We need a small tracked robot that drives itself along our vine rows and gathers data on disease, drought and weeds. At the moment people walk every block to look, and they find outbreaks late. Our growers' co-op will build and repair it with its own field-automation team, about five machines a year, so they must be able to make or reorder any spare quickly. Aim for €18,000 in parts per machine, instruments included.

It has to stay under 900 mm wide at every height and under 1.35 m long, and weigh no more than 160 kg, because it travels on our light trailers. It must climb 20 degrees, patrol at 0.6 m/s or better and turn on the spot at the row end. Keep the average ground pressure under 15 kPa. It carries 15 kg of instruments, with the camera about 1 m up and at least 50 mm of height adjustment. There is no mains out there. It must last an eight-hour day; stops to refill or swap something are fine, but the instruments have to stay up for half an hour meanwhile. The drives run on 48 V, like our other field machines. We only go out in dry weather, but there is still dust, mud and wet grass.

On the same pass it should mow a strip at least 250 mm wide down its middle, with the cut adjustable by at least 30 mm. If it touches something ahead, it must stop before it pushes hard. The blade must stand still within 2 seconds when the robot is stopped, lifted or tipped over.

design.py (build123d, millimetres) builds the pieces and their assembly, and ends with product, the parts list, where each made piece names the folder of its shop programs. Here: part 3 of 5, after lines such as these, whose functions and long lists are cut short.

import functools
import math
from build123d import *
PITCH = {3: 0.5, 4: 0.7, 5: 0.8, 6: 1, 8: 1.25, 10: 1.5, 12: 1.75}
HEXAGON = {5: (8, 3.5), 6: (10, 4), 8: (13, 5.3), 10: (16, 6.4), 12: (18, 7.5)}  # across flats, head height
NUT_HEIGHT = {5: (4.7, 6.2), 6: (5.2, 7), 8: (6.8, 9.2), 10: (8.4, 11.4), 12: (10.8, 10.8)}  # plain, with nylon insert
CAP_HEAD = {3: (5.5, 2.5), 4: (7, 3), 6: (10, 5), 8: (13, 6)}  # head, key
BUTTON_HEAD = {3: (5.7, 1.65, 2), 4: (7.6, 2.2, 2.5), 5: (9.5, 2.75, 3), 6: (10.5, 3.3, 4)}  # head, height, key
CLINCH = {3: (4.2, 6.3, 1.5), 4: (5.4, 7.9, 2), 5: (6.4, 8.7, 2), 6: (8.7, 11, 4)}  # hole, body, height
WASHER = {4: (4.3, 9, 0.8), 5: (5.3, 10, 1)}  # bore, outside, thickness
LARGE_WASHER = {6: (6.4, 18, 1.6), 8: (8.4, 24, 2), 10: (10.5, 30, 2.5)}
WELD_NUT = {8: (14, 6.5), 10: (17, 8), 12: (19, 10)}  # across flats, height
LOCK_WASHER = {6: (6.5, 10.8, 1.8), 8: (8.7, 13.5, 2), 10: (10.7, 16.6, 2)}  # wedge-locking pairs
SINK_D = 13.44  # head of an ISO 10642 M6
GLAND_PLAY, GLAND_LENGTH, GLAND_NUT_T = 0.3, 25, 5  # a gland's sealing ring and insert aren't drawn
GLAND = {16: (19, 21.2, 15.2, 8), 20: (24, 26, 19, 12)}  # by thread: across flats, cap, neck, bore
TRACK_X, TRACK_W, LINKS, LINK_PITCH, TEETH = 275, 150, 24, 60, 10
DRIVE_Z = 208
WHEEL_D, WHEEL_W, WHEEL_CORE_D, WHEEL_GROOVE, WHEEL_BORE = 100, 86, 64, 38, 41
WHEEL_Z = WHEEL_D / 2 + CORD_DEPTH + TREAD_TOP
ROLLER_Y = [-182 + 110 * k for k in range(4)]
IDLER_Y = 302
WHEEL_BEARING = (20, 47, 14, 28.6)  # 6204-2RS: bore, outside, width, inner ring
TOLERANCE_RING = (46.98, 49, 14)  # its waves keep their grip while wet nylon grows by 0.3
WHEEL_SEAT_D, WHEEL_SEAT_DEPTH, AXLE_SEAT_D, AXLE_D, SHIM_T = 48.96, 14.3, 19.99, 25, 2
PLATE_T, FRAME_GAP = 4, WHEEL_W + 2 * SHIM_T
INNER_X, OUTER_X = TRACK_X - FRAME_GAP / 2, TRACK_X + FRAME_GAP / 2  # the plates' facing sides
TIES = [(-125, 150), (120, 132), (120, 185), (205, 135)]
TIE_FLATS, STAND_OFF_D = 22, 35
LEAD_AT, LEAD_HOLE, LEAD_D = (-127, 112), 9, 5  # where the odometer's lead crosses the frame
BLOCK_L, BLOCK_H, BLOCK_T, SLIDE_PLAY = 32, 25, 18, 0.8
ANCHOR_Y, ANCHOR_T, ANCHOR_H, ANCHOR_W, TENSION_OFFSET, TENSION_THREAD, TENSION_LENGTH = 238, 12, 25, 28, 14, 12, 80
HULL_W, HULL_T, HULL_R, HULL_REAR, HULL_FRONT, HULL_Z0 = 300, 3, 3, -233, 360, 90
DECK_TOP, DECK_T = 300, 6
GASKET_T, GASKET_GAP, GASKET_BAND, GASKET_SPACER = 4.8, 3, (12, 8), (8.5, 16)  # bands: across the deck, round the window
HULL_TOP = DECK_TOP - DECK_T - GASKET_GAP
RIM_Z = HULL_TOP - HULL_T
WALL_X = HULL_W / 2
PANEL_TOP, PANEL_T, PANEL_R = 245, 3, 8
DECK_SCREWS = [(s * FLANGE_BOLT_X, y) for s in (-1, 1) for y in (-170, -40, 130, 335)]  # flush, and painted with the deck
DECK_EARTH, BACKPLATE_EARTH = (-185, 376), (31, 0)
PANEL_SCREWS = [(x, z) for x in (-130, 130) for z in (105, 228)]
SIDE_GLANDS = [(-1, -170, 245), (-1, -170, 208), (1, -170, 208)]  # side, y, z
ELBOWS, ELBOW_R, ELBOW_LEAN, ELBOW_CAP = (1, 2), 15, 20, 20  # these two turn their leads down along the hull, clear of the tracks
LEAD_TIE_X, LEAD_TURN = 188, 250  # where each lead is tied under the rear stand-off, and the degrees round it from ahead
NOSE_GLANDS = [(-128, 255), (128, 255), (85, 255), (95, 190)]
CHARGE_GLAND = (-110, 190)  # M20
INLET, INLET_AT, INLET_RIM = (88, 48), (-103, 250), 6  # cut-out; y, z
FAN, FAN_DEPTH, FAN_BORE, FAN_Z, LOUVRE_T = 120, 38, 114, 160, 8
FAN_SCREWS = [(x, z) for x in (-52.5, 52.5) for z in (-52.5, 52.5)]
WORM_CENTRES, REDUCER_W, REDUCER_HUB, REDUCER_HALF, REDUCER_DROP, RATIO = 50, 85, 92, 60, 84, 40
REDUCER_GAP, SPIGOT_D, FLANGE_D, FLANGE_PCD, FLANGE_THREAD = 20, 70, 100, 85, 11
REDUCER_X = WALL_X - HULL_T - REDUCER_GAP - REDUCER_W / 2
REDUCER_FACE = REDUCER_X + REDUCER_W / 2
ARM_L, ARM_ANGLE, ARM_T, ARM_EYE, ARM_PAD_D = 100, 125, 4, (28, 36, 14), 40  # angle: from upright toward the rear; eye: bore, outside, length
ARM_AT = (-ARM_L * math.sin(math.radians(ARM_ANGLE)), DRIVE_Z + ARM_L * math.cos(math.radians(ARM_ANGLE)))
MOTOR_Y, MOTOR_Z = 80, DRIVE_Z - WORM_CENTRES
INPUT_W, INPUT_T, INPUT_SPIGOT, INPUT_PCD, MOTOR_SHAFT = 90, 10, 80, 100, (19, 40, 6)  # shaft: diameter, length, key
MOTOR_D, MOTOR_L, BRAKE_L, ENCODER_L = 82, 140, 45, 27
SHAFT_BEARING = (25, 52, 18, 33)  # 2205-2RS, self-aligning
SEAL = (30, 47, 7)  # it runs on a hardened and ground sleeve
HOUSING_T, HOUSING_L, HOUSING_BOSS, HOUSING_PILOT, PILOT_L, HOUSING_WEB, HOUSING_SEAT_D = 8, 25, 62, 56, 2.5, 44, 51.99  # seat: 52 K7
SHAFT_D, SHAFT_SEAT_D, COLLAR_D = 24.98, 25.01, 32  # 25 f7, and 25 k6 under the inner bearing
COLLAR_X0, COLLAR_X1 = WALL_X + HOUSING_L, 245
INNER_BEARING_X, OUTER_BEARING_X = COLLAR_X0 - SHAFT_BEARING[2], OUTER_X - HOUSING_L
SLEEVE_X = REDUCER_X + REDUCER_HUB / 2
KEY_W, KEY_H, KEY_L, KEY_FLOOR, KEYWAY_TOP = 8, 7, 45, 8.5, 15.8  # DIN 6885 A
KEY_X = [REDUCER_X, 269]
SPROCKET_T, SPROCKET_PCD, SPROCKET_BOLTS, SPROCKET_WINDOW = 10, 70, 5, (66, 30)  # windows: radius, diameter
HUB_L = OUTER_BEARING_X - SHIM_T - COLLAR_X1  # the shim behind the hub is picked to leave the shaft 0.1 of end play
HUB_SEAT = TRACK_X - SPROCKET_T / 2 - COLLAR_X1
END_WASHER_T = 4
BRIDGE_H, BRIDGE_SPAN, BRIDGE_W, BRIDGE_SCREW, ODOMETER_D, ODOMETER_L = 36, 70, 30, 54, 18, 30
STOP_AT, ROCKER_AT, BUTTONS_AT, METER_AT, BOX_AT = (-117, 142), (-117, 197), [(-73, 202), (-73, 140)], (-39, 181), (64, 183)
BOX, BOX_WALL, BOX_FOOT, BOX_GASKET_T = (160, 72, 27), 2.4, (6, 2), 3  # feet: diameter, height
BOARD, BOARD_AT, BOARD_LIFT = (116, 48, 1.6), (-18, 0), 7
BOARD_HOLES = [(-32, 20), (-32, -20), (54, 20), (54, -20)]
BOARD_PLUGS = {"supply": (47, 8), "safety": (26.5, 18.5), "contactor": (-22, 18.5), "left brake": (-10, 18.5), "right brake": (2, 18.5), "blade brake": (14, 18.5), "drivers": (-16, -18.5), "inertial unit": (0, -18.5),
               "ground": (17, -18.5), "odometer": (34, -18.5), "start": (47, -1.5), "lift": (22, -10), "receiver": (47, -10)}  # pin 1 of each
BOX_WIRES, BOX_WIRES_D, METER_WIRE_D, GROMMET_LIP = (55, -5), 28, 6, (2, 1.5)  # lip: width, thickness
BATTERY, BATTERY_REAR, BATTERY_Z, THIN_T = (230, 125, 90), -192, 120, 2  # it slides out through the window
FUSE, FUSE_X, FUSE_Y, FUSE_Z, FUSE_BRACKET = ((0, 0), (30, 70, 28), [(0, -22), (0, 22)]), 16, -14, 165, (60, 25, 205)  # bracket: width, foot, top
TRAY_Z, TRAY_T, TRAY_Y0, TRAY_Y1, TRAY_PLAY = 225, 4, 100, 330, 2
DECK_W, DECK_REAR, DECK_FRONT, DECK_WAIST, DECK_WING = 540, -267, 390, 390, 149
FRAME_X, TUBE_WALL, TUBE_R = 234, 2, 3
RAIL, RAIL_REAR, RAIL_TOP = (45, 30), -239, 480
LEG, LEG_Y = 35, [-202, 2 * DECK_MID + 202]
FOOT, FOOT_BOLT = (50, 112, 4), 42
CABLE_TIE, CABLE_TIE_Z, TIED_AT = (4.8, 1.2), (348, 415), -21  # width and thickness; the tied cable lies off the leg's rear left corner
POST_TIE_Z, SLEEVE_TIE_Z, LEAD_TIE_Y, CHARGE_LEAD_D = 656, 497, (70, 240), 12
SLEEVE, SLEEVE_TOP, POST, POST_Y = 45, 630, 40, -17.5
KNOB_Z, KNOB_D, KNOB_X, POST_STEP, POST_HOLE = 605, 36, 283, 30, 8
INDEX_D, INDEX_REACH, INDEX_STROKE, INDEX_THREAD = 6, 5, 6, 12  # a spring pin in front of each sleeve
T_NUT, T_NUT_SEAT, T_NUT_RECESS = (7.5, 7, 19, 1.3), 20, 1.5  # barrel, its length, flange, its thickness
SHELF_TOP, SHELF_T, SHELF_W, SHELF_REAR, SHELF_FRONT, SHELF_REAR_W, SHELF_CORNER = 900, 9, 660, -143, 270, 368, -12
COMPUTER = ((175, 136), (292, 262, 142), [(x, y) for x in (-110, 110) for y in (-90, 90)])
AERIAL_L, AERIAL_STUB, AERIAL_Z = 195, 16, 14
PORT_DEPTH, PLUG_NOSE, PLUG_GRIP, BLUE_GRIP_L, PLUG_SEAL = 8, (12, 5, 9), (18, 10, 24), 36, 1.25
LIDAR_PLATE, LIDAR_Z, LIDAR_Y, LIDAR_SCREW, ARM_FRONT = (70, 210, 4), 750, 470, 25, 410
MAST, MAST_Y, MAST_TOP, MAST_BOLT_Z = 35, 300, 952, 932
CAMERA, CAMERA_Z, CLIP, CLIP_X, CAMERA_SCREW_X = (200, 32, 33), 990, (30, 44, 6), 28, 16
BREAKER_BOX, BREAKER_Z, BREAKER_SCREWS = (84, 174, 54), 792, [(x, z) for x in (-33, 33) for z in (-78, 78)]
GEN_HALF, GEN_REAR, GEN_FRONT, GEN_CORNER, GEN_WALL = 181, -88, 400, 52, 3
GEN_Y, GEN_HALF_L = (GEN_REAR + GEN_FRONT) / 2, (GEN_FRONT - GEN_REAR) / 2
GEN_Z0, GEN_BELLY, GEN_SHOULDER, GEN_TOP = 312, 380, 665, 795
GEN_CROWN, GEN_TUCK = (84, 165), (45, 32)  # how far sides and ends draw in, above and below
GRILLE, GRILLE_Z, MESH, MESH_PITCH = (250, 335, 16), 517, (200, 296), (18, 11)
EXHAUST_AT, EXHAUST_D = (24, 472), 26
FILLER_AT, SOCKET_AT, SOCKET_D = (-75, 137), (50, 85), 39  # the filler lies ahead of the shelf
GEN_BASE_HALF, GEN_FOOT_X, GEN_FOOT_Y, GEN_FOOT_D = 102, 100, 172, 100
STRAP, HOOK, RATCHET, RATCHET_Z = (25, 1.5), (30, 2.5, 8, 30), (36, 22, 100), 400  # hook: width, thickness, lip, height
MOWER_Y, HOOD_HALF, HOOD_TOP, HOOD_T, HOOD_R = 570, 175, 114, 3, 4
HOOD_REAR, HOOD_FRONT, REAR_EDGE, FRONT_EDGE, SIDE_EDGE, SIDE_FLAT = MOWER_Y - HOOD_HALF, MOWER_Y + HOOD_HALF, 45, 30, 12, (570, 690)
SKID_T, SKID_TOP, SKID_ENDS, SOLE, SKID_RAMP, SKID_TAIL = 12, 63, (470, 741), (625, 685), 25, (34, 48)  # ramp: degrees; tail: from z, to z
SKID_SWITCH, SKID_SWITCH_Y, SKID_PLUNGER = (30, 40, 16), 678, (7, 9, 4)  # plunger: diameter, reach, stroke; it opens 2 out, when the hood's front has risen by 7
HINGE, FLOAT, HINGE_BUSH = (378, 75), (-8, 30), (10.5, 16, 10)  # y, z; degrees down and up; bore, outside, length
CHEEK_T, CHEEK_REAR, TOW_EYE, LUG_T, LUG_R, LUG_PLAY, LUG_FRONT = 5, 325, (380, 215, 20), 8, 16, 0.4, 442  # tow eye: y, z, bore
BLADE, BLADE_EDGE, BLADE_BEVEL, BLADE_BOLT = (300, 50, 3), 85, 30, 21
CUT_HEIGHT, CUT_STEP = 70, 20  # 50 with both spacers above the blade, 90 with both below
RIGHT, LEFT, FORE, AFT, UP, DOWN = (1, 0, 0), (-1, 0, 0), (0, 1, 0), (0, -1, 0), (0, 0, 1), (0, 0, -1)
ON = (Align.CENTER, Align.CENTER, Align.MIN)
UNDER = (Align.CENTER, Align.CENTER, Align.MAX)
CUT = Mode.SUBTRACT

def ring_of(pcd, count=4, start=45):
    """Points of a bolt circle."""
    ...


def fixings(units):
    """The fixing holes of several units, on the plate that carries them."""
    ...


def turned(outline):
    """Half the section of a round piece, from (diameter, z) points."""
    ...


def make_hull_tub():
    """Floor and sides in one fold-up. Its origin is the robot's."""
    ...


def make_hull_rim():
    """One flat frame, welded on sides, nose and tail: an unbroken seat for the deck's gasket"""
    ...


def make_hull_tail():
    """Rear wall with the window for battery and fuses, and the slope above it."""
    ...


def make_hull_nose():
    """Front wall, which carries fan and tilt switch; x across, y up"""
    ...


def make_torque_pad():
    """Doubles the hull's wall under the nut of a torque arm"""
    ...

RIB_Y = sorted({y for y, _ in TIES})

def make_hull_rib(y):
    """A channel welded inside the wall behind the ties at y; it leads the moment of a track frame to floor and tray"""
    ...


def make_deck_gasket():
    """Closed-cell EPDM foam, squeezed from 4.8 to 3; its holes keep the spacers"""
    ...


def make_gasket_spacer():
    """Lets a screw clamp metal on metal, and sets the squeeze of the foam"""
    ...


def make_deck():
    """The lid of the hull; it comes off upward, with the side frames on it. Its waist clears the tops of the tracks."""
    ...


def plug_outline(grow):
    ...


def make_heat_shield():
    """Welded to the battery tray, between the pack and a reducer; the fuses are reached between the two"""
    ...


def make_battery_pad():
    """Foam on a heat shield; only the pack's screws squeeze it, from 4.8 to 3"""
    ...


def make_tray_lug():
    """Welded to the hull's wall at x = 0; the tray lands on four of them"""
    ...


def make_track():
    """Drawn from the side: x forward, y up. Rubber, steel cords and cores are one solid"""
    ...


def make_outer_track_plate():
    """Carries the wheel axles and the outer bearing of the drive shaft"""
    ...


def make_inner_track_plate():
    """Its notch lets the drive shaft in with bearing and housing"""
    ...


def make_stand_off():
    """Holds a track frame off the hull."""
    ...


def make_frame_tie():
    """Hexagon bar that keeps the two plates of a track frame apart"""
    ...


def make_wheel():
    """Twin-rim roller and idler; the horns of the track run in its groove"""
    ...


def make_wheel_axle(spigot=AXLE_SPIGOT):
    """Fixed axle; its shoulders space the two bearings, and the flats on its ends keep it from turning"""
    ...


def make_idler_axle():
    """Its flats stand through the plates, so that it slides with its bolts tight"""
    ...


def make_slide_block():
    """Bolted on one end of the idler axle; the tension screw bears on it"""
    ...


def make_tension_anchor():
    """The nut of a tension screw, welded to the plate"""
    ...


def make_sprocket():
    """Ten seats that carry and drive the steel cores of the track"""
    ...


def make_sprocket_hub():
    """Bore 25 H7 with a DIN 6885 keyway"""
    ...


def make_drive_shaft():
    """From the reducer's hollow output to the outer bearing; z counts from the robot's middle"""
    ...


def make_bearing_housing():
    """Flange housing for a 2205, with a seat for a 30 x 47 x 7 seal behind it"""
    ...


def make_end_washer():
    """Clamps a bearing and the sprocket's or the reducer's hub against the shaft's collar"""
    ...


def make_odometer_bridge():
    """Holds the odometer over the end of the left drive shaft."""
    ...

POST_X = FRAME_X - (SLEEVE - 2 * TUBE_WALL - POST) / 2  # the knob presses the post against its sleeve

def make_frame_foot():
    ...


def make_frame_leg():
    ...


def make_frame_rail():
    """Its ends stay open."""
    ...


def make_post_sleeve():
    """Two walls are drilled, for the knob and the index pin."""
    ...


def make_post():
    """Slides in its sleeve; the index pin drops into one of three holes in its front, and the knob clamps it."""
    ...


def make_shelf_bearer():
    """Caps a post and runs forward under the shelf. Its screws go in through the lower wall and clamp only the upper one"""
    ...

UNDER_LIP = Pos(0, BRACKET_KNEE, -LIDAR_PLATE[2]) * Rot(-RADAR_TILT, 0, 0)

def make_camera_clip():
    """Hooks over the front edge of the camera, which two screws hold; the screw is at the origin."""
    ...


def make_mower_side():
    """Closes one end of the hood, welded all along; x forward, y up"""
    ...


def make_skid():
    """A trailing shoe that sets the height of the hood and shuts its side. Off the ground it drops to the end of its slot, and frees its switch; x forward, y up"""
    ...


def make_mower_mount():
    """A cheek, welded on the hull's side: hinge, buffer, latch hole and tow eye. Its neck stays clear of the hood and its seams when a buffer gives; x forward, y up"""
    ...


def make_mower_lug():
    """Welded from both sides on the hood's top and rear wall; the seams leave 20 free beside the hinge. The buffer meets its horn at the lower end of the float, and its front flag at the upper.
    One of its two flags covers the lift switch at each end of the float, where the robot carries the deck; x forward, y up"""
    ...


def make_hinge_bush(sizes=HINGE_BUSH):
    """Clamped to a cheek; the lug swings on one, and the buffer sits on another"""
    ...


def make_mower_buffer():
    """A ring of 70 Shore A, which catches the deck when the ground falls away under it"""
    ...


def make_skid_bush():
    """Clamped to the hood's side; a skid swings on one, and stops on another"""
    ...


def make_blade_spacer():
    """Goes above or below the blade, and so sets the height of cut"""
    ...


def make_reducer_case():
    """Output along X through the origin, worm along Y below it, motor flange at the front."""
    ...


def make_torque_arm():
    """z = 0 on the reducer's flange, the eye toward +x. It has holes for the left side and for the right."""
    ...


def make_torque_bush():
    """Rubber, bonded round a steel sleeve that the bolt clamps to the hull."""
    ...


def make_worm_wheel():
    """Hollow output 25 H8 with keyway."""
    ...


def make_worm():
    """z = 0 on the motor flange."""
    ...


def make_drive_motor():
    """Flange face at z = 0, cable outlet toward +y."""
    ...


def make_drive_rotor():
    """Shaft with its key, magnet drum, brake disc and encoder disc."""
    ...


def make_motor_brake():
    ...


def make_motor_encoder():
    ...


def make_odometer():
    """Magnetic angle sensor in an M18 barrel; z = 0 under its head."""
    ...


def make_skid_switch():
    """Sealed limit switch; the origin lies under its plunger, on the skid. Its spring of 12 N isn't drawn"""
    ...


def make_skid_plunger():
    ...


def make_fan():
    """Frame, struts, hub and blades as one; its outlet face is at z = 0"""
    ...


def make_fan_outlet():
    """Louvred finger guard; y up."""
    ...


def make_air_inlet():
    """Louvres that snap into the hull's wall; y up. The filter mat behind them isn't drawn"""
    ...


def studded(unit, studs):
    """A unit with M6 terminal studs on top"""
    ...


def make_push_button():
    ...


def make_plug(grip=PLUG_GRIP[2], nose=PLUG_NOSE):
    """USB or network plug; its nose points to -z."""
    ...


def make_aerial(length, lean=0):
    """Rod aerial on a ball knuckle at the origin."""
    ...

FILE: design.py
def end_panel():
    """The frame that grille and socket panel share; its face is at z = 0."""
    with BuildPart() as panel:
        with BuildSketch():
            RectangleRounded(*GRILLE[:2], 30)
        extrude(amount=-GRILLE[2])
        fillet(panel.edges().group_by(Axis.Z)[-1], 3.5)
        with BuildSketch():
            RectangleRounded(*MESH, 14)
        extrude(amount=-3, mode=CUT)
        with BuildSketch(Plane.XY.offset(-6)):
            RectangleRounded(GRILLE[0] - 10, GRILLE[1] - 10, 25)
        extrude(amount=-GRILLE[2], mode=CUT)
        with Locations(*[(s * (GRILLE[0] / 2 - 15), y) for s in (-1, 1) for y in (-145, 0, 145)]):
            Hole(5.5, 3)
            Cylinder(4, 3, align=UNDER)  # a screw's head
            Box(5, 1, 1, align=UNDER, mode=CUT)
    return panel.part


def make_generator_grille():
    """Honeycomb guard over the muffler."""
    dx, dy = MESH_PITCH
    pipe = (EXHAUST_AT[0], EXHAUST_AT[1] - GRILLE_Z)
    cells = [((i + j % 2 / 2) * dx, j * dy) for j in range(-12, 13) for i in range(-5, 6)]
    with BuildPart() as grille:
        add(end_panel())
        with BuildSketch():
            with Locations(*[c for c in cells if abs(c[0]) < MESH[0] / 2 - 9 and math.dist(c, pipe) > 33]):
                Polygon((-7.5, -2.5), (0, -5.5), (7.5, -2.5), (7.5, 2.5), (0, 5.5), (-7.5, 2.5), align=None)
            with Locations(pipe):
                Circle(25)
        extrude(amount=-GRILLE[2], mode=CUT)
    return grille.part


def make_generator_panel():
    """Sockets, switch and air inlet"""
    with BuildPart() as panel:
        add(end_panel())
        with Locations((-SOCKET_AT[0], SOCKET_AT[1], -3), (*SOCKET_AT, -3)):
            Cylinder(27, 12, align=ON)
            Cylinder(SOCKET_D / 2, 12, align=ON, mode=CUT)
        with Locations((0, 15, -3)):
            Cylinder(22, 6, align=ON)
            Box(8, 40, 16, align=ON)
        with BuildSketch():
            with Locations((0, -82)):
                with GridLocations(0, 14, 1, 8):
                    SlotOverall(160, 7)
        extrude(amount=-GRILLE[2], mode=CUT)
    return panel.part


def make_generator_muffler():
    with BuildPart() as muffler:
        with Locations((0, -GEN_HALF_L + 65, GRILLE_Z)):
            Box(210, 70, 290)
        fillet(muffler.edges(), 20)
    return muffler.part


def make_generator_tail_pipe():
    """With the ring of its spark arrester and its two screws; z = 0 on the muffler."""
    with BuildPart() as pipe:
        revolve(turned([(EXHAUST_D - 6, 0), (EXHAUST_D, 0), (EXHAUST_D, 24), (46, 24), (46, 30), (EXHAUST_D, 31), (EXHAUST_D, 42), (EXHAUST_D - 6, 42)]), Axis.Z)
        with Locations((-19, 0, 30), (19, 0, 30)):
            Cylinder(3.5, 3, align=ON)
    return pipe.part


def make_generator_engine():
    """Crankcase, finned cylinder, alternator and fan cowl"""
    floor = GEN_Z0 + 18
    with BuildPart() as engine:
        with Locations((0, -50, floor)):
            Box(170, 140, 160, align=ON)
        fillet(engine.edges().filter_by(Axis.Y), 30)
        with Locations((0, -60, floor + 160)):
            Cylinder(35, 120, align=ON)
            with Locations(*[(0, 0, 12 + 12 * k) for k in range(8)]):
                Box(100, 96, 4, align=ON)
        with Locations(Plane.XZ * Pos(0, floor + 105)):
            with Locations((0, 0, -20)):
                Cylinder(85, 70, align=UNDER)
                Cone(60, 85, 100, align=UNDER)
        with Locations(Plane.XZ.offset(60) * Pos(0, floor + 250)):
            Cylinder(14, GEN_HALF_L - 160, align=ON)
    return engine.part


def make_generator_fuel_tank():
    with BuildPart() as tank:
        with Locations((0, 60, 680)):
            Box(240, 220, 120)
        fillet(tank.edges(), 30)
        with Locations((*FILLER_AT, 710)):
            Cylinder(21.5, GEN_TOP - 708, align=ON)
    return tank.part


def make_fuel_cap():
    with BuildPart() as cap:
        Cylinder(34, 22, align=ON)
        fillet(cap.edges().group_by(Axis.Z)[-1], 5)
        with PolarLocations(38, 8):
            Cylinder(7, 22, align=ON, mode=CUT)
    return cap.part


def make_generator_foot():
    with BuildPart() as foot:
        Cylinder(GEN_FOOT_D / 2, GEN_Z0 - DECK_TOP, align=ON)
        fillet(foot.edges().filter_by(GeomType.CIRCLE), 4)
    return foot.part


def make_generator_strap():
    """A ratchet strap with two flat hooks: it passes under the handle, and holds the generator down on its rubber feet. Drawn as one"""
    (w, t), (hook_w, hook_t, lip, hook_h), edge = STRAP, HOOK, DECK_WAIST / 2
    rise, top = GEN_TOP - GEN_SHOULDER, math.sin(math.radians(80))

    def crown(grow, degrees):
        return [(GEN_HALF + grow - GEN_CROWN[0] * (1 - math.cos(a)), GEN_SHOULDER + (rise + grow) * math.sin(a) / top) for a in map(math.radians, degrees)]

    with BuildPart() as strap:
        with BuildSketch(Plane.XZ):
            with BuildLine():
                for off in (0, t):
                    cover, shell = crown(5 + off, range(0, 51, 10)), crown(off, range(65, 81, 5))
                    Line((edge + off, DECK_TOP + hook_h), cover[0])
                    Spline(*cover)
                    Line(cover[-1], shell[0])
                    Spline(*shell)
                    Line(shell[-1], (0, GEN_TOP + off))
                Line((edge, DECK_TOP + hook_h), (edge + t, DECK_TOP + hook_h))
                Line((0, GEN_TOP), (0, GEN_TOP + t))
            make_face()
        extrude(amount=w / 2, both=True)
        under = DECK_TOP - DECK_T
        with BuildSketch(Plane.XZ):
            Polygon((edge - lip, under), (edge - lip, under - hook_t), (edge + hook_t, under - hook_t), (edge + hook_t, DECK_TOP + hook_h), (edge, DECK_TOP + hook_h), (edge, under), align=None)
        extrude(amount=hook_w / 2, both=True)
        mirror(about=Plane.YZ)
        with Locations((edge - 4, 0, RATCHET_Z)):
            Box(RATCHET[1], RATCHET[0], RATCHET[2] / 4, align=(Align.MIN, Align.CENTER, Align.MAX))
            Box(RATCHET[1] - 6, RATCHET[0] - 4, RATCHET[2], align=(Align.MIN, Align.CENTER, Align.CENTER))
    return strap.part


# ---------------------------------------------------------------- standard parts


@functools.cache
def hex_bolt(d, length):
    flats, h = HEXAGON[d]
    with BuildPart() as bolt:
        with BuildSketch():
            RegularPolygon(flats / 2, 6, major_radius=False)
        extrude(amount=h)
        Cylinder(d / 2, length, align=UNDER)
    return bolt.part

@functools.cache
def socket_screw(d, length, head="button"):
    if head == "cap":
        (across, key), h = CAP_HEAD[d], d
        outline = [(across, 0), (across, h), (0, h), (0, -length), (d, -length), (d, 0)]
    elif head == "sunk":
        key, h = 4, 0
        outline = [(SINK_D, 0), (0, 0), (0, -length), (d, -length), (d, (d - SINK_D) / 2)]
    else:
        across, h, key = BUTTON_HEAD[d]
        outline = [(across, 0), (across, 0.15 * h), (0.78 * across, 0.65 * h), (0.45 * across, h), (0, h), (0, -length), (d, -length), (d, 0)]
    with BuildPart() as screw:
        revolve(turned(outline), Axis.Z)
        with BuildSketch(Plane.XY.offset(h)):
            RegularPolygon(key / 2, 6, major_radius=False)
        extrude(amount=-0.4 * d, mode=CUT)
    return screw.part


@functools.cache
def tapping_screw(length):
    with BuildPart() as screw:
        revolve(turned([(5.5, 0), (5.5, 1.4), (3.6, 2.4), (0, 2.4), (0, -length), (0.6, -length), (2.9, 2.3 - length), (2.9, 0)]), Axis.Z)
    return screw.part


@functools.cache
def nut(d, flats, h, top=0):
    """A hexagon nut, with the collar of a nylon insert up to top."""
    with BuildPart() as part:
        with BuildSketch():
            RegularPolygon(flats / 2, 6, major_radius=False)
        extrude(amount=h)
        if top > h:
            Cylinder(0.46 * flats, top, align=ON)
        Cylinder(d / 2, max(h, top), align=ON, mode=CUT)
    return part.part


def lock_nut(d):
    return nut(d, HEXAGON[d][0], *NUT_HEIGHT[d])


@functools.cache
def ring(bore, outside, t):
    with BuildPart() as part:
        Cylinder(outside / 2, t, align=ON)
        if bore:
            Cylinder(bore / 2, t, align=ON, mode=CUT)
    return part.part


def inner_ring(bearing):
    return ring(bearing[0], bearing[3], bearing[2])


def outer_ring(bearing):
    return ring(bearing[3] + 0.1, bearing[1], bearing[2])


@functools.cache
def clinch_nut(d):
    hole, body, h = CLINCH[d]
    with BuildPart() as part:
        revolve(turned([(d, -0.9), (hole, -0.9), (hole, 0), (body, 0), (body, h), (d, h)]), Axis.Z)
    return part.part


def make_key():
    with BuildPart() as key:
        with BuildSketch(Plane.YZ.offset(KEY_FLOOR)):
            SlotOverall(KEY_L, KEY_W, rotation=90)
        extrude(amount=KEY_H)
    return key.part


def make_gland(d=16):
    flats, cap, neck, bore = GLAND[d]
    with BuildPart() as gland:
        revolve(turned([(0, -8), (d, -8), (d, 0), (neck, 0), (neck, 5.5), (cap, 5.5), (cap, 19), (neck, GLAND_LENGTH), (0, GLAND_LENGTH)]), Axis.Z)
        with BuildSketch():
            RegularPolygon(flats / 2, 6, major_radius=False)
        extrude(amount=3.5)
        Cylinder(bore / 2, 3 * GLAND_LENGTH, mode=CUT)
    return gland.part


def make_elbow_gland():
    """M16; its cap points along +x"""
    flats, cap, neck, bore = GLAND[16]
    with BuildPart() as gland:
        Cylinder(16 / 2, 8, align=UNDER)
        with BuildSketch():
            RegularPolygon(flats / 2, 6, major_radius=False)
        extrude(amount=3.5)
        Cylinder(bore / 2, 16, mode=CUT)
        with BuildSketch(Plane.XY.offset(3.5)):
            Circle(neck / 2)
            Circle(bore / 2, mode=CUT)
        revolve(axis=Axis((ELBOW_R, 0, 3.5), FORE), revolution_arc=90)
        outlet = at(ELBOW_R, 0, 3.5 + ELBOW_R, RIGHT)
        revolve(outlet * turned([(bore, 0), (cap, 0), (cap, ELBOW_CAP - 6), (neck, ELBOW_CAP), (bore, ELBOW_CAP)]), Axis(outlet.position, RIGHT))
    return gland.part


def make_t_nut():
    """z = 0 under its flange. Its four prongs bite into the plywood and aren't drawn"""
    barrel, length, flange, t = T_NUT
    with BuildPart() as part:
        revolve(turned([(6, -length), (barrel, -length), (barrel, 0), (flange, 0), (flange, t), (6, t)]), Axis.Z)
    return part.part


def make_grommet(hole, bore, sheet):
    """For a sheet whose outer face is at z = 0"""
    lip, barb, t = hole + 2 * GROMMET_LIP[0], 1.15 * hole, GROMMET_LIP[1]
    with BuildPart() as grommet:
        revolve(turned([(bore, t), (lip, t), (lip, 0), (hole, 0), (hole, -sheet), (barb, -sheet), (hole - 0.5, -sheet - 2 * t), (bore, -sheet - 2 * t)]), Axis.Z)
    return grommet.part


def make_plug_grommet():
    """Seals the board plug in the top of the controller box"""
    with BuildPart() as grommet:
        extrude(plug_outline(PLUG_SEAL), -BOX_WALL)
        for z in (0, -BOX_WALL - 1):
            extrude(Pos(0, 0, z) * plug_outline(PLUG_SEAL + 1), 1)
        extrude(plug_outline(-0.2), 2 * BOX_WALL, both=True, mode=CUT)
    return grommet.part


def make_cable_tie():
    """Round a frame leg and one cable."""
    w, t = CABLE_TIE
    half, room = LEG / 2, 3.6
    with BuildPart() as tie:
        for grow, mode in ((t, Mode.ADD), (0, CUT)):
            with BuildSketch() as loop:
                far, near = half + grow, TIED_AT - room - grow
                Polygon((far, far), (-far, far), (near, near + 8), (near, near), (near + 8, near), (far, -far), align=None)
                fillet(loop.vertices(), TUBE_R + grow)
            extrude(amount=w / 2, both=True, mode=mode)
        with Locations((half + t + 2, -half + 8)):
            Box(4.4, 6, w + 2)
    return tie.part


def make_tube_tie(w, h, lead):
    """Round a tube of w x h, and a cable that lies in the middle of its -y face."""
    width, t = CABLE_TIE
    with BuildPart() as tie:
        for grow, mode in ((t, Mode.ADD), (0, CUT)):
            with BuildSketch() as loop:
                x, y, crest = w / 2 + grow, h / 2 + grow, lead / 2 + 1 + grow
                Polygon((x, y), (-x, y), (-x, -y), (-crest, -y - lead), (crest, -y - lead), (x, -y), align=None)
                fillet(loop.vertices(), TUBE_R + grow)
            extrude(amount=width / 2, both=True, mode=mode)
        with Locations((w / 2 + t + 2, 8 - h / 2)):
            Box(4.4, 6, width + 2)
    return tie.part


def make_lead_tie():
    """Round a stand-off, and a lead that lies on its +x side."""
    width, t = CABLE_TIE
    r, far, lead = STAND_OFF_D / 2, (STAND_OFF_D + LEAD_D) / 2, LEAD_D / 2 + 0.3
    turn = math.acos((r - lead) / far)
    with BuildPart() as tie:
        for grow, mode in ((t, Mode.ADD), (0, CUT)):
            with BuildSketch():
                Circle(r + grow)
                with Locations((far, 0)):
                    Circle(lead + grow)
                side = [(x + (radius + grow) * math.cos(turn), (radius + grow) * math.sin(turn)) for x, radius in ((0, r), (far, lead))]
                Polygon(*[(x, -y) for x, y in side], *side[::-1], align=None)
            extrude(amount=width / 2, both=True, mode=mode)
        with Locations((0, -r - t - 1.5)):
            Box(6, 4.4, width + 2)
    return tie.part


KNOB_STUD = KNOB_X - POST_X - POST / 2


def make_knob():
    """Ball knob on an M8 stud; the origin is the middle of the ball."""
    with BuildPart() as knob:
        Sphere(KNOB_D / 2)
        Cylinder(8 / 2, KNOB_STUD, align=UNDER)
    return knob.part


def make_index_body():
    """Body of an index plunger; z = 0 on its weld nut. Its spring isn't drawn"""
    with BuildPart() as body:
        with Locations((0, 0, -WELD_NUT[INDEX_THREAD][1])):
            Cylinder(INDEX_THREAD / 2, WELD_NUT[INDEX_THREAD][1] + 20, align=ON)
        with BuildSketch():
            RegularPolygon(17 / 2, 6, major_radius=False)
        extrude(amount=5)
        Cylinder(INDEX_D / 2 + 0.03, 60, mode=CUT)
        with Locations((0, 0, 4)):
            Cylinder(4.6, INDEX_STROKE + 2, align=ON, mode=CUT)
    return body.part


def make_index_pin():
    """Bevelled underneath (+y), so that a rising post clicks past it; pulled out and turned, it stays out."""
    tip = -WELD_NUT[INDEX_THREAD][1] - (SLEEVE - POST) / 2 - INDEX_REACH
    with BuildPart() as pin:
        revolve(turned([(0, tip), (INDEX_D, tip), (INDEX_D, 4), (9, 4), (9, 6), (INDEX_D, 6), (INDEX_D, 20), (14, 20), (14, 27), (22, 30), (22, 35), (0, 37)]), Axis.Z)
        with BuildSketch(Plane.YZ):
            Polygon((1 - INDEX_D / 2, tip), (INDEX_D / 2, tip), (INDEX_D / 2, tip + INDEX_REACH), align=None)
        extrude(amount=INDEX_D, both=True, mode=CUT)
    return pin.part


# ---------------------------------------------------------------- places

SIDES = (-1, 1)
PANEL_Y = HULL_REAR - GASKET_GAP - PANEL_T
SQUEEZE = GASKET_T - GASKET_GAP
HOOP_Y = BATTERY_REAR + THIN_T
WHEEL_Y = ROLLER_Y + [IDLER_Y]
PLATE_FACES = [(INNER_X - PLATE_T, -1), (OUTER_X + PLATE_T, 1)]  # the far sides of the plates, and the way they look
BREAKER_Y = POST_Y - POST / 2 - THIN_T
TENSION_HEAD_Y = IDLER_Y - BLOCK_L / 2 - TENSION_LENGTH
PORT_Y = COMPUTER[0][1] - COMPUTER[1][1] / 2 + PORT_DEPTH


def at(x, y, z, axis=UP):
    """A place whose z is axis; its x is the robot's wherever it can be."""
    axis = Vector(axis).normalized()
    across = Vector(RIGHT) if abs(axis.X) < 0.9 else Vector(UP)
    return Location(Plane((x, y, z), across - axis * across.dot(axis), axis))


def aside(s, x, y, z, out=1):
    """A place on side s whose z looks outward (inward with out = -1) and whose x is up."""
    return at(s * x, y, z, (s * out, 0, 0))


def upright(x):
    """For what is drawn from the side."""
    return Location(Plane.YZ.offset(x))


def flat_on(s, x, t):
    """For a plate of thickness t that is drawn from the side, and lies outward from x on side s."""
    return upright(s * (x + t / 2) - t / 2)


def on_panel(x, z, out=0, axis=AFT):
    return at(x, PANEL_Y - out, z, axis)


def on_motor(s, back=0):
    return at(s * REDUCER_X, MOTOR_Y + back, MOTOR_Z, AFT)


def on_breaker(x=0, z=0, out=0, axis=AFT):
    return at(x - POST_X, BREAKER_Y - out, BREAKER_Z + z, axis)


def gland_places(inside=False):
    """The M16 glands, and last the M20."""
    depth = HULL_T * inside
    return [aside(s, WALL_X - depth, y, z, -1 if inside else 1) for s, y, z in SIDE_GLANDS] + [at(x, HULL_FRONT - depth, z, AFT if inside else FORE) for x, z in [*NOSE_GLANDS, CHARGE_GLAND]]


def elbow_place(k):
    return gland_places()[k] * Rot(0, 0, 180 + SIDE_GLANDS[k][0] * ELBOW_LEAN)


# ---------------------------------------------------------------- product data

BROWN, BLACK, LIME, ORANGE, ZINC, ALLOY = "#6b3822 paint", "#1c1d1f plastic", "#b9dc1e plastic", "#f4501e plastic", "zinc steel", "aluminium"
STEEL = "mild steel S235"
REDUCER = "worm gear reducer NMRV 050, 40:1, servo input 19 with spigot 80, hollow output 25"
MOTOR = "brushless servo motor 48 V 750 W 3000 rpm 2.4 Nm with 12 V spring brake and 1024-line encoder"
CUTTER = "brushless motor 48 V 400 W 3000 rpm IP65 with 12 V spring brake of 1 Nm"
TORQUE_ARM = "torque arm for a size 50 worm gear, 100 long, with rubber-metal bush for M10"
PLUNGER = "index plunger M12 x 1.5 with bevelled 6 pin and rest position"
LATCH = "index plunger M16 x 1.5 with 8 pin and rest position"
BUMPER = "safety bumper 820 x 80 x 165, skinned PU foam on an aluminium rail, two NC channels 24 V, switches within 15, gives by 110"
FEELER = "sealed limit switch 30 x 16 with booted pin plunger 12 N, IP67, NO contact 24 V 1 A"
GENERATOR = "suitcase inverter generator 230 V 2 kW, petrol"
BREAKER_UNIT = "enclosed residual-current breaker 230 V 10 A 30 mA IP65"
ROUTER_UNIT = "Wi-Fi and LTE router 9 to 30 V 12 W with four aerials and a powered Ethernet port"


def made(name, material, finish, **more):
    return {name: {"folder": name.lower().replace(" ", "_").replace("-", "_"), "material": material, "finish": finish, **more}}


def bought(name, what, finish=None, grams=None, **more):
    return {name: {"bought": what, **({"finish": finish} if finish else {}), **({"grams": grams} if grams else {}), **more}}


def thread(d, start, end, male=False, pitch=None):
    return {"male": male, "d": d, "pitch": pitch or PITCH[d], "from": list(start), "to": list(end)}


def tapped(holes, d=4, depth=12, z=0):
    return [thread(d, (x, y, z), (x, y, z + depth)) for x, y in holes]


def copies(name, *numbers):
    """Names of copies: all up to a count, or those of the ranges given."""
    if len(numbers) == 1 and isinstance(numbers[0], int):
        numbers = (range(1, numbers[0] + 1),)
    return [f"{name}-{k}" for some in numbers for k in some]


def share(name, k, each):
    """The k-th lot (from 0) of a piece that comes in lots of each."""
    return [f"{name}-{k * each + j + 1}" for j in range(each)]


def put(names, way=None, travel=40, **more):
    return {"put": [names] if isinstance(names, str) else names, **({"from": list(way), "travel": travel} if way else {}), **more}


def group(name, steps, way, travel):
    return [{"group": name, "steps": steps}, put("@" + name, way, travel)]


def cable(d, finish, *points):
    """A cable through points; what lies above the tops of the sleeves rises with the shelf, and what lies over the hood floats with it."""
    points = [Vector(p) for p in points]
    steps = [(b - a).normalized() for a, b in zip(points, points[1:])]
    ways = [(a + b).normalized() for a, b in zip(steps[:1] + steps, steps + steps[-1:])]
    body = lambda p: "shelf" if p.Z > SLEEVE_TOP - 5 else "mower deck" if p.Y > HOOD_REAR + 70 and p.Z < DECK_TOP else "frame"
    return {"d": d, "finish": finish, "through": [[body(p), [round(v, 1) for v in p], [round(v, 3) for v in w]] for p, w in zip(points, ways)]}


def coil(centre, u, v, turns, shift, swing=0, start=0):
    """Points of spare cable wound in loops: u and v are the half axes; each turn moves by shift and swings about the upright."""
    points = []
    for k in range(round(8 * turns) + 1):
        a, t = math.radians(start + 45 * k), k / 8 - turns / 2
        loop = (Vector(u) * math.cos(a) + Vector(v) * math.sin(a)) * (1 - 0.07 * math.sin(2.6 * t))
        points.append(Vector(centre) + Vector(shift) * t + loop.rotate(Axis.Z, swing * t))
    return points


def onto_plug(name, start):
    """From start, under the lid of the controller box, down into a plug of the interface board."""
    end = Vector(BOX_AT[0] + BOARD_AT[0] + BOARD_PLUGS[name][0] + 1, PANEL_Y - 15, BOX_AT[1] + BOARD_PLUGS[name][1])
    way = Vector(end.X - start[0], 0, end.Z - start[2]).normalized()
    run = math.dist((end.X, end.Z), start[::2])
    return [start, *[Vector(start[0], PANEL_Y - 19.5, start[2]) + way * s for s in range(8, round(run) - 7, 12)], end]


def into_box(name):
    """A lead through the grommet in the rear panel, in a lane of its own, to its plug."""
    dx, dz = [*ring_of(7, 3, 90), *ring_of(19, 9, 0)][list(BOARD_PLUGS).index(name)]
    x, z = BOX_AT[0] + BOX_WIRES[0] + dx, BOX_AT[1] + BOX_WIRES[1] + dz
    return [(x - 20, -208, z + 8), (x, -222, z), (x, -232, z), *onto_plug(name, (x, PANEL_Y - 6, z))]


def to_board(lane, name):
    """Over the battery and down behind it."""
    return [(lane, -62, 278), (lane, -140, 270), (lane + 4, -182, 254), (lane / 2 + 45, -200, 222), *into_box(name)]


def through_gland(k, inward=True):
    """Two points on the axis of a gland, outside and inside the hull."""
    points = [(gland_places()[k] * Pos(0, 0, z)).position for z in (GLAND_LENGTH + 2, -10)]
    return points if inward else points[::-1]


def through_elbow(k):
    """From inside the hull through an elbow gland, down beside the hull, and outward under the rear stand-off, where it is tied."""
    bend = [(ELBOW_R * (1 - math.cos(a)), 0, 3.5 + ELBOW_R * math.sin(a)) for a in map(math.radians, range(0, 91, 30))]
    points = [(elbow_place(k) * Pos(p)).position for p in [(0, 0, -10), (0, 0, -1), *bend, *[(ELBOW_R + d, 0, 3.5 + ELBOW_R) for d in (5, ELBOW_CAP + 2, ELBOW_CAP + 22)]]]
    s, (y, z), r = SIDE_GLANDS[k][0], TIES[0], (STAND_OFF_D + LEAD_D) / 2
    for x, turn, off in ((-17, -45, 2), (-11, -21, 1), (-3, -4, 0), (3, 0, 0)):
        a = math.radians(LEAD_TURN + turn)
        points.append((s * (LEAD_TIE_X + x), y + (r + off) * math.cos(a), z + (r + off) * math.sin(a)))
    return points


def side_order(k):
    """Track frame, drive and running gear of one side."""
    s, name = SIDES[k], ("left", "right")[k]
    out, inward, one = (s, 0, 0), (-s, 0, 0), lambda piece: f"{piece}-{k + 1}"
    end = lambda j, way: [put(f"End washer-{2 * k + j}", *((UP, 110) if way == inward else (way, 10))), put(f"End lock washer-{2 * k + j}", way, 10), put(f"End bolt-{2 * k + j}", way, 28)]
    frame = [put(share("Frame bolt", k, 4), path=[[-120 * s, 0, 0], [0, 0, 180]]), put(share("Stand-off", k, 4), out, 110)]
    plates = []
    for j, (plate, way) in enumerate((("Inner track plate", inward), ("Outer track plate", out))):
        n = 2 * k + j + 1
        plates.append([put(one(plate)), put(f"Tension anchor-{n}", way), put(f"Tension locknut-{n}", AFT, 20), put(f"Tension screw-{n}", AFT, 90)] + ([put(f"Plate grommet-{n}", way, 12)] if k == 0 else []))
    frame += group(f"{name} inner plate", plates[0], out, 160) + [put(share("Frame tie", k, 4), out)]
    motor = [one(p) for p in ("Drive motor", "Drive rotor", "Motor brake", "Motor encoder")]
    drive = group(f"{name} drive", [put([one(p) for p in ("Reducer case", "Worm", "Worm wheel")]), put(motor, FORE, 50), put(share("Motor screw", k, 4), FORE, 25),
                                    put([one("Torque arm"), one("Torque bush")], out, 10), put(share("Arm bolt", k, 4), out, 15)], UP, 220)
    bearing = lambda j: [f"Shaft bearing outer ring-{2 * k + j}", f"Shaft bearing inner ring-{2 * k + j}"]
    shaft = [put(f"Bearing housing-{2 * k + 1}"), put(one("Shaft seal"), inward, 15), put(bearing(1), out, 25), put(one("Drive shaft"), out, 150), put(one("Seal sleeve"), inward, 130), put(share("Key", k, 2), UP, 15)]
    gear = group(f"{name} shaft", shaft, out, 230) + [put(share("Housing screw", k, 4), out, 30), *end(1, inward), put(one("Torque bolt"), inward, 45), put(one("Torque nut"), out, 20)]
    gear += group(f"{name} sprocket", [put(one("Sprocket hub")), put(one("Sprocket"), out), *[put(share(name, k, SPROCKET_BOLTS), out, 30) for name in ("Sprocket lock washer", "Sprocket bolt")]], out, 90) + [put(one("Hub shim"), out, 25)]
    for w, axle in enumerate([*share("Wheel axle", k, 4), one("Idler axle")], 5 * k):
        steps = [put(f"Wheel-{w + 1}"), put(axle, out, 110)]
        for n, way in ((2 * w + 1, inward), (2 * w + 2, out)):
            steps += [put(f"Tolerance ring-{n}", way, 25), put([f"Wheel bearing outer ring-{n}", f"Wheel bearing inner ring-{n}"], way, 25), put(f"Wheel shim-{n}", way, 10)]
        gear += group(f"wheel {w + 1}", steps, out if axle == one("Idler axle") else DOWN, 120)
    washers, bolts = share("Axle washer", k, 8), share("Axle bolt", k, 8)
    gear += [put(washers[0::2], inward, 10), put(bolts[0::2], inward, 30), put(f"Slide block-{2 * k + 1}", inward, 25), put(f"Idler bolt-{2 * k + 1}", inward, 40)]
    plates[1] += [put(f"Bearing housing-{2 * k + 2}", inward, 20), put(bearing(2), inward, 25), put(share("Housing bolt", k, 4), out, 30), put(share("Housing nut", k, 4), inward, 20)]
    gear += group(f"{name} outer plate", plates[1], out, 60)
    gear += [put(washers[1::2], out, 10), put(share("Tie bolt", k, 4) + bolts[1::2], out, 30), put(f"Slide block-{2 * k + 2}", out, 25), put(f"Idler bolt-{2 * k + 2}", out, 40), *end(2, out)]
    return frame, drive, gear


def side_frame_order(k):
    one = lambda piece: f"{piece}-{k + 1}"
    out = (SIDES[k], 0, 0)
    steps = [put(one("Frame rail")), put(share("Frame leg", k, 2), DOWN), put(share("Frame foot", k, 2), DOWN), put(one("Post sleeve"), UP), put(one("Weld nut"), out), put(one("Index weld nut"), FORE)]
    return group(f"side frame {k + 1}", steps, UP, 60)


def screws_of(name, units, unit):
    """The copies of a screw that go into one of the units on a plate."""
    first = len(fixings(units[:units.index(unit)]))
    return copies(name, range(first + 1, first + 1 + len(unit[2])))


if __name__ == "__main__":
    track, inner_plate, outer_plate, wheel, axle = make_track(), make_inner_track_plate(), make_outer_track_plate(), make_wheel(), make_wheel_axle()
    stand_off, tie, block, anchor, housing, key = make_stand_off(), make_frame_tie(), make_slide_block(), make_tension_anchor(), make_bearing_housing(), make_key()
    sprocket, hub, shaft, end_washer, idler_axle, arm, bush, pad = make_sprocket(), make_sprocket_hub(), make_drive_shaft(), make_end_washer(), make_idler_axle(), make_torque_arm(), make_torque_bush(), make_torque_pad()
    case, worm, worm_wheel, motor, rotor, brake, encoder = make_reducer_case(), make_worm(), make_worm_wheel(), make_drive_motor(), make_drive_rotor(), make_motor_brake(), make_motor_encoder()
    foot, leg, rail, sleeve, post, bearer, knob = make_frame_foot(), make_frame_leg(), make_frame_rail(), make_post_sleeve(), make_post(), make_shelf_bearer(), make_knob()
    gland, button, plug, aerial, clip, generator_foot = make_gland(), make_push_button(), make_plug(), make_aerial(AERIAL_L), make_camera_clip(), make_generator_foot()
    cable_tie, rail_tie, gasket_spacer, t_nut, index_body, index_pin = make_cable_tie(), make_tube_tie(*RAIL[::-1], CHARGE_LEAD_D), make_gasket_spacer(), make_t_nut(), make_index_body(), make_index_pin()
    inlet, shield, battery_pad, tray_lug, fuse = make_air_inlet(), make_heat_shield(), make_battery_pad(), make_tray_lug(), studded(FUSE, FUSE[2])
    cheek, lug, hinge_bush, mower_buffer, mower_side, skid, blade_spacer = make_mower_mount(), make_mower_lug(), make_hinge_bush(), make_mower_buffer(), make_mower_side(), make_skid(), make_blade_spacer()
    skid_bush, skid_switch, skid_plunger, elbow, lead_tie = make_skid_bush(), make_skid_switch(), make_skid_plunger(), make_elbow_gland(), make_lead_tie()
    spacer_places = [Pos(x, y, HULL_TOP) for x, y in DECK_SCREWS] + [at(x, HULL_REAR, z, AFT) for x, z in PANEL_SCREWS]
    earths = [(Pos(*DECK_EARTH, DECK_TOP - DECK_T), DECK_T), (on_breaker(*BACKPLATE_EARTH, 0, FORE), THIN_T)]
    shaft_ends = [aside(s, x, 0, DRIVE_Z, out) for s in SIDES for x, out in ((SLEEVE_X - REDUCER_HUB, -1), (OUTER_BEARING_X + SHAFT_BEARING[2], 1))]
    sprocket_bolts = [aside(s, TRACK_X + SPROCKET_T / 2, 0, DRIVE_Z) * Pos(x, y) for s in SIDES for x, y in ring_of(SPROCKET_PCD, SPROCKET_BOLTS, 36)]
    under_hub = lambda x, more=0: at(x, MOWER_Y, CUT_HEIGHT - CUT_STEP - more, DOWN)
    blade_bolts = [under_hub(x, END_WASHER_T) for x in (-BLADE_BOLT, BLADE_BOLT, 0)]
    side_x, on_lip = HOOD_HALF + HOOD_T, Pos(0, 0, LIDAR_Z) * UNDER_LIP
    feelers = [(s * (side_x + SKID_SWITCH[2] / 2), SKID_SWITCH_Y, SKID_TOP) for s in SIDES]
    on_axis = lambda s, x, out=1: aside(s, x, 0, DRIVE_Z, out)
    on_tray = lambda unit: Pos(*unit[0], TRAY_Z)
    on_shelf = lambda unit: Pos(*unit[0], SHELF_TOP)
    in_box = lambda x, z, out=0, axis=AFT: on_panel(BOX_AT[0] + x, BOX_AT[1] + z, out, axis)
    in_port = lambda x, z: at(COMPUTER[0][0] + x, PORT_Y, SHELF_TOP + z, AFT)
    on_sleeve = lambda s, out=0: at(s * FRAME_X, POST_Y + SLEEVE / 2 + out, KNOB_Z, FORE)
    wheel_ends = [aside(s, TRACK_X, y, WHEEL_Z, out) for s in SIDES for y in WHEEL_Y for out in (-1, 1)]
    plate_faces = [(s, x, out) for s in SIDES for x, out in PLATE_FACES]
    bearing_seats = [place * Pos(0, 0, HOUSING_L - SHAFT_BEARING[2]) for s in SIDES for place in (on_axis(s, WALL_X), on_axis(s, OUTER_X, -1))]
    foot_bolts = [(s * FRAME_X, y + d) for s in SIDES for y in LEG_Y for d in (-FOOT_BOLT, FOOT_BOLT)]
    axle_ends = [aside(s, x, y, WHEEL_Z, out) for s in SIDES for y in ROLLER_Y for x, out in PLATE_FACES]
    flange_holes = lambda x, out=1: [aside(s, x, y, DRIVE_Z + z, out) for s in SIDES for y, z in ring_of(FLANGE_PCD)]
    bush_x = WALL_X + CHEEK_T + HINGE_BUSH[2]
    lug_x = bush_x - (HINGE_BUSH[2] + LUG_T) / 2
    board_holes = [(BOARD_AT[0] + x, y) for x, y in BOARD_HOLES]
    clip_screws = [(s * CLIP_X, MAST_Y - CAMERA[1] / 2 - 6, CAMERA_Z + CAMERA[2]) for s in SIDES]
    generator, on_bridge = Pos(0, GEN_Y, 0), on_axis(-1, OUTER_X + PLATE_T)
    assembly = Compound(children=[
        Location() * make_hull_tub(),  # Hull tub-1
        Location() * make_hull_tail(),  # Hull tail-1
        at(0, HULL_FRONT, 0, AFT) * make_hull_nose(),  # Hull nose-1
        Pos(0, 0, RIM_Z) * make_hull_rim(),  # Hull rim-1
        *[at(x, y, RIM_Z, DOWN) * clinch_nut(6) for x, y in DECK_SCREWS],  # Rim clinch nut
        *[aside(s, WALL_X - HULL_T, y, 0, -1) * make_hull_rib(y) for s in SIDES for y in RIB_Y[:1]],  # Rear rib
        *[aside(s, WALL_X - HULL_T, y, 0, -1) * make_hull_rib(y) for s in SIDES for y in RIB_Y[1:2]],  # Middle rib
        *[aside(s, WALL_X - HULL_T, y, 0, -1) * make_hull_rib(y) for s in SIDES for y in RIB_Y[2:]],  # Front rib
        *[at(x, HULL_REAR + HULL_T, z, FORE) * clinch_nut(5) for x, z in PANEL_SCREWS],  # Panel clinch nut
        *[place * gland for k, place in enumerate(gland_places()[:-1]) if k not in ELBOWS],  # Gland
        *[elbow_place(k) * elbow for k in ELBOWS],  # Elbow gland
        *[place * nut(16, 20, GLAND_NUT_T) for place in gland_places(inside=True)[:-1]],  # Gland nut
        gland_places()[-1] * make_gland(20),  # Charge gland-1
        gland_places(inside=True)[-1] * nut(20, 26, GLAND_NUT_T),  # Charge gland nut-1
        *[aside(s, WALL_X, *INLET_AT) * Rot(0, 0, -90) * inlet for s in SIDES],  # Air inlet
        at(0, HULL_FRONT - HULL_T, FAN_Z, AFT) * make_fan(),  # Fan-1

        at(0, HULL_FRONT, FAN_Z, FORE) * Rot(0, 0, 180) * make_fan_outlet(),  # Fan outlet-1
        *[at(x, HULL_FRONT + LOUVRE_T, FAN_Z + z, FORE) * socket_screw(4, 20) for x, z in FAN_SCREWS],  # Fan screw
        Pos(0, 0, HULL_TOP - SQUEEZE / 2) * make_deck_gasket(),  # Deck gasket-1
        *[place * gasket_spacer for place in spacer_places],  # Gasket spacer
        Pos(0, 0, DECK_TOP - DECK_T) * make_deck(),  # Deck-1
        *[Pos(x, y, DECK_TOP) * socket_screw(6, 20, "sunk") for x, y in DECK_SCREWS],  # Deck screw
        *[place * ring(0, 5, 16) for place, _ in earths],  # Earth stud
        *[place * Pos(0, 0, t) * ring(*WASHER[5]) for place, t in earths],  # Earth lug
        *[place * Pos(0, 0, t + WASHER[5][2]) * lock_nut(5) for place, t in earths],  # Earth nut

        *[upright(s * TRACK_X) * track for s in SIDES],  # Track
        *[flat_on(s, INNER_X - PLATE_T, PLATE_T) * inner_plate for s in SIDES],  # Inner track plate
        *[flat_on(s, OUTER_X, PLATE_T) * outer_plate for s in SIDES],  # Outer track plate
        *[aside(s, WALL_X, y, z) * stand_off for s in SIDES for y, z in TIES],  # Stand-off
        *[aside(s, TRACK_X, y, z) * tie for s in SIDES for y, z in TIES],  # Frame tie
        *[aside(s, WALL_X - 2 * HULL_T, y, z, -1) * hex_bolt(10, 100) for s in SIDES for y, z in TIES],  # Frame bolt
        *[aside(s, OUTER_X + PLATE_T, y, z) * hex_bolt(10, 20) for s in SIDES for y, z in TIES],  # Tie bolt
        *[aside(s, TRACK_X, y, WHEEL_Z) * wheel for s in SIDES for y in WHEEL_Y],  # Wheel
        *[aside(s, TRACK_X, y, WHEEL_Z) * axle for s in SIDES for y in ROLLER_Y],  # Wheel axle
        *[aside(s, TRACK_X, IDLER_Y, WHEEL_Z) * Rot(0, 0, 90) * idler_axle for s in SIDES],  # Idler axle
        *[end * Pos(0, 0, WHEEL_W / 2 - WHEEL_BEARING[2]) * ring(*TOLERANCE_RING) for end in wheel_ends],  # Tolerance ring
        *[end * Pos(0, 0, WHEEL_W / 2 - WHEEL_BEARING[2]) * outer_ring(WHEEL_BEARING) for end in wheel_ends],  # Wheel bearing outer ring
        *[end * Pos(0, 0, WHEEL_W / 2 - WHEEL_BEARING[2]) * inner_ring(WHEEL_BEARING) for end in wheel_ends],  # Wheel bearing inner ring
        *[end * Pos(0, 0, WHEEL_W / 2) * ring(20.1, 28, SHIM_T) for end in wheel_ends],  # Wheel shim
        *[end * ring(*LARGE_WASHER[10]) for end in axle_ends],  # Axle washer
        *[end * Pos(0, 0, LARGE_WASHER[10][2]) * hex_bolt(10, 20) for end in axle_ends],  # Axle bolt
        *[aside(s, x + out * SLIDE_PLAY, IDLER_Y, WHEEL_Z, -out) * Rot(0, 0, 90) * block for s, x, out in plate_faces],  # Slide block
        *[aside(s, x + out * (SLIDE_PLAY + BLOCK_T), IDLER_Y, WHEEL_Z, out) * hex_bolt(10, 35) for s, x, out in plate_faces],  # Idler bolt
        *[Pos(s * (x + out * TENSION_OFFSET), ANCHOR_Y, WHEEL_Z) * anchor for s, x, out in plate_faces],  # Tension anchor
        *[at(s * (x + out * TENSION_OFFSET), TENSION_HEAD_Y, WHEEL_Z, AFT) * hex_bolt(12, TENSION_LENGTH) for s, x, out in plate_faces],  # Tension screw
        *[at(s * (x + out * TENSION_OFFSET), ANCHOR_Y - ANCHOR_T / 2, WHEEL_Z, AFT) * lock_nut(12) for s, x, out in plate_faces],  # Tension locknut

        *[Pos(s * REDUCER_X, 0, DRIVE_Z) * case for s in SIDES],  # Reducer case
        *[on_motor(s) * worm for s in SIDES],  # Worm
        *[on_axis(s, REDUCER_X) * worm_wheel for s in SIDES],  # Worm wheel
        *[on_motor(s) * motor for s in SIDES],  # Drive motor
        *[on_motor(s) * rotor for s in SIDES],  # Drive rotor
        *[on_motor(s, MOTOR_L) * brake for s in SIDES],  # Motor brake
        *[on_motor(s, MOTOR_L + BRAKE_L) * encoder for s in SIDES],  # Motor encoder
        *[at(s * REDUCER_X + x, MOTOR_Y + INPUT_T, MOTOR_Z + z, FORE) * socket_screw(6, 20, "cap") for s in SIDES for x, z in ring_of(INPUT_PCD)],  # Motor screw
        *[on_axis(s, REDUCER_FACE) * Rot(0, 0, s * ARM_ANGLE) * arm for s in SIDES],  # Torque arm
        *[aside(s, REDUCER_FACE, *ARM_AT) * bush for s in SIDES],  # Torque bush
        *[place * hex_bolt(8, 12) for place in flange_holes(REDUCER_FACE + ARM_T)],  # Arm bolt
        *[aside(s, WALL_X, *ARM_AT) * pad for s in SIDES],  # Torque pad
        *[aside(s, REDUCER_FACE - 1, *ARM_AT, -1) * hex_bolt(10, 45) for s in SIDES],  # Torque bolt
        *[aside(s, WALL_X + HULL_T, *ARM_AT) * lock_nut(10) for s in SIDES],  # Torque nut
        *[place * housing for s in SIDES for place in (on_axis(s, WALL_X), on_axis(s, OUTER_X, -1))],  # Bearing housing
        *[seat * outer_ring(SHAFT_BEARING) for seat in bearing_seats],  # Shaft bearing outer ring
        *[seat * inner_ring(SHAFT_BEARING) for seat in bearing_seats],  # Shaft bearing inner ring
        *[on_axis(s, WALL_X - PILOT_L) * ring(*SEAL) for s in SIDES],  # Shaft seal
        *[on_axis(s, SLEEVE_X) * ring(SHAFT_BEARING[0], SEAL[0], INNER_BEARING_X - SLEEVE_X) for s in SIDES],  # Seal sleeve
        *[place * socket_screw(8, 20, "cap") for place in flange_holes(WALL_X + HOUSING_T)],  # Housing screw
        *[place * nut(8, *WELD_NUT[8]) for place in flange_holes(WALL_X - HULL_T, -1)],  # Housing weld nut
        *[place * hex_bolt(8, 25) for place in flange_holes(OUTER_X + PLATE_T)],  # Housing bolt
        *[place * lock_nut(8) for place in flange_holes(OUTER_X - HOUSING_T, -1)],  # Housing nut
        *[on_axis(s, 0) * shaft for s in SIDES],  # Drive shaft
        *[on_axis(s, x) * key for s in SIDES for x in KEY_X],  # Key
        *[on_axis(s, COLLAR_X1) * hub for s in SIDES],  # Sprocket hub
        *[on_axis(s, COLLAR_X1 + HUB_SEAT) * sprocket for s in SIDES],  # Sprocket
        *[place * ring(*LOCK_WASHER[8]) for place in sprocket_bolts],  # Sprocket lock washer
        *[place * Pos(0, 0, LOCK_WASHER[8][2]) * hex_bolt(8, 20) for place in sprocket_bolts],  # Sprocket bolt
        *[on_axis(s, COLLAR_X1 + HUB_L) * ring(25.1, COLLAR_D, SHIM_T) for s in SIDES],  # Hub shim
        *[end * end_washer for end in shaft_ends],  # End washer
        *[end * Pos(0, 0, END_WASHER_T) * ring(*LOCK_WASHER[10]) for end in shaft_ends],  # End lock washer
        *[end * Pos(0, 0, END_WASHER_T + LOCK_WASHER[10][2]) * hex_bolt(10, 25) for end in shaft_ends],  # End bolt
        shaft_ends[1] * Pos(0, 0, END_WASHER_T + LOCK_WASHER[10][2] + HEXAGON[10][1]) * ring(0, 6, 3),  # Odometer magnet-1
        on_bridge * make_odometer_bridge(),  # Odometer bridge-1
        on_bridge * Pos(0, 0, BRIDGE_H) * make_odometer(),  # Odometer-1
        on_axis(-1, OUTER_X + PLATE_T + BRIDGE_H - THIN_T, -1) * nut(ODOMETER_D, 24, 4),  # Odometer nut-1
        *[on_bridge * Pos(0, s * BRIDGE_SCREW, THIN_T) * socket_screw(4, 6) for s in SIDES],  # Bridge screw
        *[aside(-1, x, *LEAD_AT, out) * make_grommet(LEAD_HOLE, LEAD_D, PLATE_T) for x, out in PLATE_FACES],  # Plate grommet
